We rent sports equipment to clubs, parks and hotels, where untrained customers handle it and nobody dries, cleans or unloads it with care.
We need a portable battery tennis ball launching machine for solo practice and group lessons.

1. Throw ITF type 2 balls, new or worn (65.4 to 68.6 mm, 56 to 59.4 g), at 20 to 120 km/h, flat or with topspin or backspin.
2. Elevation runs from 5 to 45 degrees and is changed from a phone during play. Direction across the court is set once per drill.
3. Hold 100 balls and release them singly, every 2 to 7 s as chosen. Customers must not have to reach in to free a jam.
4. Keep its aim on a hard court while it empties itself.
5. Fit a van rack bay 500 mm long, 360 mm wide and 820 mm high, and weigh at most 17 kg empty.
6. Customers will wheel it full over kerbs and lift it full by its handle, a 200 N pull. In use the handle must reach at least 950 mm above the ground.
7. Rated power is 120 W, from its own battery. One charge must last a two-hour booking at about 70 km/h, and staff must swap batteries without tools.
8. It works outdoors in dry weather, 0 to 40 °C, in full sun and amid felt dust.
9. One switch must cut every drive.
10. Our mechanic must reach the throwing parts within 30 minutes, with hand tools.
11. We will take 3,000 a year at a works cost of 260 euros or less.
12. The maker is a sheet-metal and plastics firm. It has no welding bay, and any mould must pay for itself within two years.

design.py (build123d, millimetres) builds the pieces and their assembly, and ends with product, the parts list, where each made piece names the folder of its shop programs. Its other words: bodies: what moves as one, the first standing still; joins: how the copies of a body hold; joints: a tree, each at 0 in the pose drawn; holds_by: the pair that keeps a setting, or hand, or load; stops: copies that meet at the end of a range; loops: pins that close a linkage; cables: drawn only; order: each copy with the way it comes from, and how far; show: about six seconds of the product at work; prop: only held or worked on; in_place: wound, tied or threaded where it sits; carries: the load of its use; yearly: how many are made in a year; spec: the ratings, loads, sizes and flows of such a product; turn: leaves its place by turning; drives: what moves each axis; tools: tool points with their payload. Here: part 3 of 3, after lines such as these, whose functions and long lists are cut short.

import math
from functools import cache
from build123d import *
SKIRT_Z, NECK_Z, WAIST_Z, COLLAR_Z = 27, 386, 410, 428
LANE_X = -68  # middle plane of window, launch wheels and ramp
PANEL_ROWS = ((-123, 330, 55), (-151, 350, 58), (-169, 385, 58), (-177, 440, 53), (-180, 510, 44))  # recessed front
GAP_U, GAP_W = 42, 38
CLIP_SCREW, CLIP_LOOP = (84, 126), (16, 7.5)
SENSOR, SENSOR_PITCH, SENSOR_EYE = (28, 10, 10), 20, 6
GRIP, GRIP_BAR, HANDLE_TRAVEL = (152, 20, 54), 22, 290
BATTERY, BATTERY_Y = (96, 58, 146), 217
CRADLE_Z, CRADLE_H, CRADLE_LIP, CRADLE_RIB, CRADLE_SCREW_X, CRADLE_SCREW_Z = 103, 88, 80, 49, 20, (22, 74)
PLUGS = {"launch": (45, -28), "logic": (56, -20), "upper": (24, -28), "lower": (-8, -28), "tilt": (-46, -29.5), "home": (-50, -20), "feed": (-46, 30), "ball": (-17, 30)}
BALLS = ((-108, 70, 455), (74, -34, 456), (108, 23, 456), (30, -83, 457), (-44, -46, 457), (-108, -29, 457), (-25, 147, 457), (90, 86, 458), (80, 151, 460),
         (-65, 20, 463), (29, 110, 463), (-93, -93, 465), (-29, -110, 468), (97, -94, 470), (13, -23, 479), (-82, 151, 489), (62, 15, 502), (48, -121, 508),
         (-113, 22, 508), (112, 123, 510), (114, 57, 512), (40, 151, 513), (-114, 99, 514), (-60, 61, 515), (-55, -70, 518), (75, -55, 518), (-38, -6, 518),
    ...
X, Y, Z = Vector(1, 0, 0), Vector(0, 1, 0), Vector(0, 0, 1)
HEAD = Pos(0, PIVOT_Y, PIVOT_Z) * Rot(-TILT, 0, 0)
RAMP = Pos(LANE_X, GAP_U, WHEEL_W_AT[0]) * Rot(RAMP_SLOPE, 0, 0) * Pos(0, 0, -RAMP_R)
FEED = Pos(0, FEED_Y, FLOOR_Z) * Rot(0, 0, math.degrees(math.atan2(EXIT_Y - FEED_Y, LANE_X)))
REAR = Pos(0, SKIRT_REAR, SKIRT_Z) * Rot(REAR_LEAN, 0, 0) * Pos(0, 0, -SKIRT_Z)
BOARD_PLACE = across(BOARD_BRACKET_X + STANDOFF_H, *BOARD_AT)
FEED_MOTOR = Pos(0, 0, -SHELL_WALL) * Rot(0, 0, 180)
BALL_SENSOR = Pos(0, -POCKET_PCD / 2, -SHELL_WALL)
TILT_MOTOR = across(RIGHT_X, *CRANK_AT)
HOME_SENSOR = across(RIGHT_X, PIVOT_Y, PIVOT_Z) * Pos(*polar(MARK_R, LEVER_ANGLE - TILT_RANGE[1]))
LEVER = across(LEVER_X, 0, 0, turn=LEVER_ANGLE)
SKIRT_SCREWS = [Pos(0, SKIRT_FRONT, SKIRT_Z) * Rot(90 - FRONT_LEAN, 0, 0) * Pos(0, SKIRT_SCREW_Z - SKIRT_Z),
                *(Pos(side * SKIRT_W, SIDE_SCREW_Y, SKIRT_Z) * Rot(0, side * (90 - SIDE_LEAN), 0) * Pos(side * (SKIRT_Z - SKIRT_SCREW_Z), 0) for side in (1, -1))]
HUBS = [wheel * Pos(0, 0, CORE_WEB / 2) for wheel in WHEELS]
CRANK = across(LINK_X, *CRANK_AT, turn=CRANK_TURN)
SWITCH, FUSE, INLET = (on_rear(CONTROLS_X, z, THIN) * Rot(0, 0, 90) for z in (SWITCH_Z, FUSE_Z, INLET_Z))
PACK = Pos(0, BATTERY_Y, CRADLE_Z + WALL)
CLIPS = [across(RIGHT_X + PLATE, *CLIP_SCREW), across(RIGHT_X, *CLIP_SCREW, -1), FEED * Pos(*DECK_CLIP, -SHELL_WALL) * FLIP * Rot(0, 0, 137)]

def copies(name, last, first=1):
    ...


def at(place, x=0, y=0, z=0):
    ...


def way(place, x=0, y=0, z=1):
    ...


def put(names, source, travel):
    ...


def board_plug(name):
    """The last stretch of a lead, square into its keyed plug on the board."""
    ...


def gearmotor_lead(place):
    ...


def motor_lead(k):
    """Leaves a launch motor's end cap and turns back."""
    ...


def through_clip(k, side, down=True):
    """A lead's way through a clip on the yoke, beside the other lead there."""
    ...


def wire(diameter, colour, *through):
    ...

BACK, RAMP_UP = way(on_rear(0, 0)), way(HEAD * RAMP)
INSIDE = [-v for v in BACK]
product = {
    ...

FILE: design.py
    "drives": [
        # 8.3 rpm with four pockets is one ball in 1.8 s
        {"joint": "feed", "by": ["Feed gearmotor-1", "Feed gearmotor shaft-1"], "rated": 3, "peak": 7, "speed": 72},
        # the crank's 2 N m, times 55 / 20.5 where the leverage is least; the worm holds the angle
        {"joint": "tilt", "by": ["Tilt gearmotor-1", "Tilt gearmotor shaft-1"], "rated": 5, "peak": 14, "speed": 35},
        # 7500 rpm is 155 km/h at the tread, and 120 km/h for the ball after slip and after the shot has slowed the wheels; the rest, up to 9000, is for spin;
        # the peak torque, at 5.3 A, goes from 20 to 120 km/h in 2.9 s
        {"joint": "upper wheel", "by": ["Launch motor-1", "Launch motor shaft-1"], "rated": 0.0635, "peak": 0.125, "speed": 54000},
        {"joint": "lower wheel", "by": ["Launch motor-2", "Launch motor shaft-2"], "rated": 0.0635, "peak": 0.125, "speed": 54000},
    ],
    "tools": [{"on": "Motor plate-1", "at": at(HEAD, LANE_X, GAP_U, GAP_W), "payload_kg": 0.06}],
    "carries": [{"on": ["Shell-1"], "newtons": 57}],  # 100 balls
    # Supply: the pack's 25.6 V (29.2 V full) passes the 30 A socket and the T12.5A fuse to both poles of the rocker switch. One pole feeds the launch rail (J1, 10.6 A at most),
    # the other the rail for logic, tilt and feed (J8, 2.3 A at most). Off, the switch parts the two, so that coasting wheels cannot keep the feed or the controller alive.
    # 5 V, 1 A from the step-down converter U2 feeds sensors, encoders and buzzer; 3.3 V, 0.5 A from U3 feeds the controller U1, whose Bluetooth serves phone and remote.
    # Upper and lower motor: a MOSFET half bridge each, whose gate driver (U6, U9, on 12 V from U12) keeps the dead time. An amplifier on its shunt (U7, U10) reads driving and braking current,
    # and a window comparator (U8, U11) shuts the driver down beyond 5.3 A either way. Power and Hall pulses share a five-core lead to J2 and J3.
    # Both leads have black on pin 1 and red on pin 2; with red on plus a motor turns anticlockwise, seen from its wheel. J3's two power pins are crossed on the board, so the lower wheel turns against the upper.
    # If the pack or the switch refuses the braking current, D7, Q6 and Q7 shut both drivers down at 31 V and the wheels coast. Pull-downs keep wheels and feed off while the controller starts.
    # Tilt and feed gearmotor: bridges U4 and U5, held to 1 A each; power and encoder share a six-core lead to J4 and J6.
    # Home sensor and ball sensor: three-core leads to J5 and J7. No two plugs are alike, and each lead has slack behind its clip for drawing the board out through the hatch.
    # Relays K1 and K2 hang on the logic rail. Switched off, they drop and join each launch motor to a 1.5 ohm resistor instead of its half bridge, which brakes the wheel.
    # There is no friction brake, fan or stop button.
    "cables": [
        *(wire(3, colour, ["frame", at(PACK, x - 25, 12, BATTERY[2] + 9), list(Z)], ["frame", [x - 18, 240, 315], [0.3, 0.2, 1]], ["frame", [10 + x, 246, 346 - x], [0.8, -0.5, 0.2]], ["frame", at(INLET, x, 0, 42), INSIDE])
          for colour, x in (("red", -1.6), ("black", 1.6))),
        wire(2.5, "red", ["frame", at(INLET, 3, 0, -17), INSIDE], ["frame", at(INLET, 13, 0, -39), list(-Z)], ["frame", at(FUSE, -3, 0, -29), BACK]),
        *(wire(2.5, "red", ["frame", at(FUSE, 3, y / 4, -29), INSIDE], ["frame", at(FUSE, 14, y, -42), list(-Z)], ["frame", at(SWITCH, -5, y, -28), BACK]) for y in (-5.5, 5.5)),
        *(wire(2.5, "red", ["frame", at(SWITCH, 5, y, -28), INSIDE], ["frame", at(SWITCH, 16, y, -39), list(-Z)], ["frame", at(REAR * BOARD_PLACE, PLUGS[name][0] + pin, PLUGS[name][1], 12), list(-X)])
          for name, y, pin in (("logic", -5.5, -2), ("launch", 5.5, 2.5))),
        wire(2.5, "black", ["frame", at(INLET, -3, 0, -17), INSIDE], ["frame", at(INLET, 12, 14, -36), list(-Z)], ["frame", at(SWITCH, 10, 16, -40), list(-Z)],
             ["frame", at(REAR * BOARD_PLACE, PLUGS["launch"][0] - 2.5, PLUGS["launch"][1], 12), list(-X)]),
        wire(6, "black", *motor_lead(0), ["frame", [108, 92, 190], [-0.6, 0.5, -0.6]], *through_clip(0, 3.1), ["frame", [76, 128, 86], list(Y)], ["frame", [76, 154, 120], list(Z)], ["frame", [68, 134, 222], list(Z)], *board_plug("upper")),
        wire(6, "black", *motor_lead(1), ["frame", [122, 30, 128], [0, 1, 0.8]], ["frame", [100, 72, 170], [-0.7, 0.7, 0]], *through_clip(0, -3.1), ["frame", [86, 122, 72], list(Y)], ["frame", [90, 156, 116], list(Z)],
             ["frame", [70, 104, 222], [0, -0.3, 1]], *board_plug("lower")),
        wire(4.5, "grey", gearmotor_lead(TILT_MOTOR), ["frame", [47, 164, 90], list(Z)], ["frame", [50, 136, 104], list(-Y)], *through_clip(1, 2.5, False), ["frame", [50, 122, 185], list(Z)],
             ["frame", [48, 80, 228], [0, -0.7, 0.7]], *board_plug("tilt")),
        wire(3, "grey", ["frame", at(HOME_SENSOR, 0, 0, -SENSOR[2]), list(-X)], ["frame", [36, -14, 154], [0, 1, -0.3]], ["frame", [46, 76, 108], list(Y)], *through_clip(1, -2.5, False),
             ["frame", [34, 118, 185], list(Z)], ["frame", [40, 84, 262], [0, -1, 0.3]], *board_plug("home")),
        wire(4.5, "grey", gearmotor_lead(FEED * FEED_MOTOR), ["frame", [118, -14, 336], list(Y)], ["frame", at(CLIPS[2], CLIP_LOOP[0], 0, CLIP_LOOP[1]), list(Y)], ["frame", [104, 100, 340], list(Y)],
             ["frame", [104, 120, 320], list(-Z)], ["frame", [100, 100, 300], [-0.3, -1, 0]], ["frame", [70, 63, 310], [-1, -0.4, 0.3]], *board_plug("feed")),
        wire(3, "grey", ["frame", at(FEED * BALL_SENSOR, z=-SENSOR[2]), list(-Z)], ["frame", [62, 116, 324], [0.7, 0.5, -0.3]], ["frame", [80, 104, 304], list(-Y)], *board_plug("ball")),
    ],
    "order": [
        {"put": ["Base-1"]},
        put(copies("Clinch nut M4", 4) + copies("Clinch nut M5", 11, 4), INSIDE, 15),
        *(put(f"Clinch nut M5-{k}", way(place, z=-1), 8) for k, place in enumerate(SKIRT_SCREWS, 1)),
        put(copies("Clinch nut M5", 18, 12), -Z, 15), put(copies("Clinch nut M6", 4), Z, 15), put("Floor screw-1", Z, 20),
        *(put(copies(name, 4), -Z, 40) for name in ("Foot", "Foot sleeve", "Foot washer", "Foot screw")),
        *({"group": f"bearing {k}", "steps": [{"put": [f"Bearing housing-{k}"]}, put([f"Bearing outer ring-{k}", f"Bearing inner ring-{k}"], side, 15)]} for k, side in ((1, -X), (2, X))),
        put("Yoke-1", Z, 60), put(copies("Yoke screw", 3), Z, 20), put("@bearing 1", -X, 20), put(copies("Housing screw", 3), -X, 20),
        put("Baffle-1", -X, 20), put(copies("Baffle screw", 2), -X, 20), put(copies("Baffle nut", 2), X, 12),
        {"group": "tilt drive", "steps": [
            {"put": ["Yoke cheek-1"]}, put("@bearing 2", X, 20), put(copies("Housing screw", 6, 4), X, 20),
            put(["Tilt gearmotor-1", "Tilt gearmotor shaft-1"], -X, 30), put(copies("Tilt motor screw", 4), X, 20),
            put("Home sensor-1", -X, 20), put(copies("Home sensor screw", 2), X, 20),
            put("Cable clip-1", X, 20), put("Clip screw-1", X, 20), put("Cable clip-2", -X, 20), put("Clip nut-1", -X, 12)]},
        put("@tilt drive", Z, 180),
        {"group": "head plate", "steps": [
            {"put": ["Pivot shaft-1"]}, put("Plate dowel-1", -X, 15), put("Motor plate-1", -X, 15), put("Pivot washer-1", -X, 10), put("Pivot screw-1", -X, 25),
            put("Ramp bracket-1", X, 15), put(copies("Shelf screw", 2), X, 20),
            put("Ramp-1", RAMP_UP, 60), put(copies("Ramp screw", 4), RAMP_UP, 20), put(copies("Ramp nut", 4), way(HEAD * RAMP, z=-1), 12),
            put("Wheel guard-1", -X, 90), put(copies("Guard screw", 2), -X, 20)]},
        # the shaft lines up both bearings before the right cheek is screwed fast
        put("@head plate", -X, 130), put(copies("Yoke screw", 6, 4), Z, 20), put(copies("Cheek screw", 2), X, 20), put(copies("Cheek nut", 2), -X, 12),
        put("Pivot spacer-1", X, 20), put("Wave washer-1", X, 20),
        {"group": "lever", "steps": [{"put": ["Tilt lever-1"]}, put("Home mark-1", -X, 10)]}, put("@lever", X, 20), put("Lever pin-1", way(HEAD * LEVER, 0, 1, 0), 30),
        *(put([f"Launch motor-{k}", f"Launch motor shaft-{k}"], X, 180) for k in (1, 2)), put(copies("Motor screw", 8), -X, 25),
        put(copies("Wheel hub", 2), -X, 50), put(copies("Hub washer", 2), -X, 10), put(copies("Hub end screw", 2), -X, 20), put(copies("Hub set screw", 2), way(HUBS[0], -1, 0, 0), 15),
        *({"group": f"launch wheel {k}", "steps": [{"put": [f"Launch wheel core-{k}"]}, put(f"Launch wheel tread-{k}", X, 55)]} for k in (1, 2)),
        *(put(f"@launch wheel {k}", -X, 110) for k in (1, 2)), put(copies("Wheel screw", 8), -X, 35),
        put("Crank-1", X, 20), put("Crank set screw-1", way(CRANK, -1, 0, 0), 12),
        {"group": "link", "steps": [{"put": ["Link-1"]}, put(copies("Link bush", 2), -X, 10)]},
        put("@link", X, 20), put(copies("Link screw", 2), X, 20),

        {"group": "feeder", "steps": [
            {"put": ["Shell-1"]}, put(["Feed gearmotor-1", "Feed gearmotor shaft-1"], -Z, 390), put(copies("Feed motor screw", 4), Z, 20),
            put("Chute-1", -Z, 390), put(copies("Chute screw", 2), Z, 20), put(copies("Chute nut", 2), -Z, 20),
            put("Ball sensor-1", -Z, 390), put(copies("Ball sensor screw", 2), Z, 20), put("Deck clip screw-1", Z, 20), put("Cable clip-3", -Z, 390), put("Deck clip nut-1", -Z, 20),
            put("Thrust washer-1", Z, 80), put("Drive pin-1", way(FEED, 0, 1, 0), 20), put("Feed disc-1", Z, 80), put("Disc screw-1", Z, 80), put("Stirrer-1", Z, 20),
            put("Separator-1", Z, 20), put(copies("Separator screw", 2), Z, 20)]},
        put("@feeder", Z, 400), *(put(f"Skirt screw-{k}", way(place), 20) for k, place in enumerate(SKIRT_SCREWS, 1)),
        put(["Handle socket-1", "Handle bracket-1", "Battery cradle-1"], BACK, 30), put(copies("Rear screw", 8), BACK, 20),
        {"group": "panel", "steps": [
            {"put": ["Board bracket-1"]}, put(copies("Standoff", 4), -X, 12), put(copies("Bracket nut", 2), INSIDE, 10),
            put("Main board-1", X, 20), put(copies("Board screw", 4), X, 15), put("Rear panel-1", BACK, 20), put(copies("Bracket screw", 2), BACK, 15),
            put(["Power switch-1", "Fuse holder-1", "Battery socket-1"], BACK, 40), put(["Fuse holder nut-1", "Battery socket nut-1"], INSIDE, 35)]},
        put([*copies("Handle tube", 2), "Handle-1", "Handle button-1"], Z, 340), put(copies("Tube screw", 2), -Z, 20),
        put("@panel", BACK, 190), put(copies("Panel screw", 4), BACK, 20),
        put("Axle-1", X, 300),
        *(step for k, side in ((1, X), (2, -X)) for step in (
            put(f"Axle washer-{k}", side, 35), {"group": f"trolley wheel {k}", "steps": [{"put": [f"Trolley hub-{k}"]}, put(f"Tyre-{k}", side, 30)]},
            put(f"@trolley wheel {k}", side, 35), put(f"Axle clip-{k}", -Y, 15))),
        {"put": ["Battery-1"], "path": [[0, 0, CRADLE_H - 2], [0, 90, 0]]}, {"put": ["Battery strap-1"], "in_place": "threaded"}, put("Battery plug-1", BACK, 30),
        # the hopper comes down tipped forward, hooks its tongue in, and drops onto the catch
        {"put": ["Hopper-1"], "turn": {"at": [0, PANEL_ROWS[0][0], WAIST_Z], "axis": list(X), "angle": 3}, "path": [[0, 0, 0.5], [0, -3.8, 0], [0, 0, 19], [0, 5.3, 0], [0, 0, 380]]},
        *(put(name, Z, 300) for name in copies("Tennis ball", len(BALLS))),
    ],
    "show": [
        {"move": {"upper wheel": 720, "lower wheel": 720, "feed": 45, "tilt": -5}, "seconds": 1, "steady": True},
        {"move": {"upper wheel": 2880, "lower wheel": 2160, "feed": 135, "tilt": 35}, "seconds": 2, "steady": True},
        {"move": {"upper wheel": 4320, "lower wheel": 4320, "feed": 225, "tilt": 0}, "seconds": 2, "steady": True},
        {"move": {"handle": HANDLE_TRAVEL}, "seconds": 0.8},
        {"move": {"handle": 0}, "seconds": 0.7},
    ],
    "spec": {"size": [441, 322, None], "grams": 15100, "volts": 25.6, "watts": 120,
             "loads": [{"joint": "feed", "newton_metres": 7}, {"on": "Handle-1", "newtons": 205, "way": list(Z)}]},  # a jam; lifting it when full
}
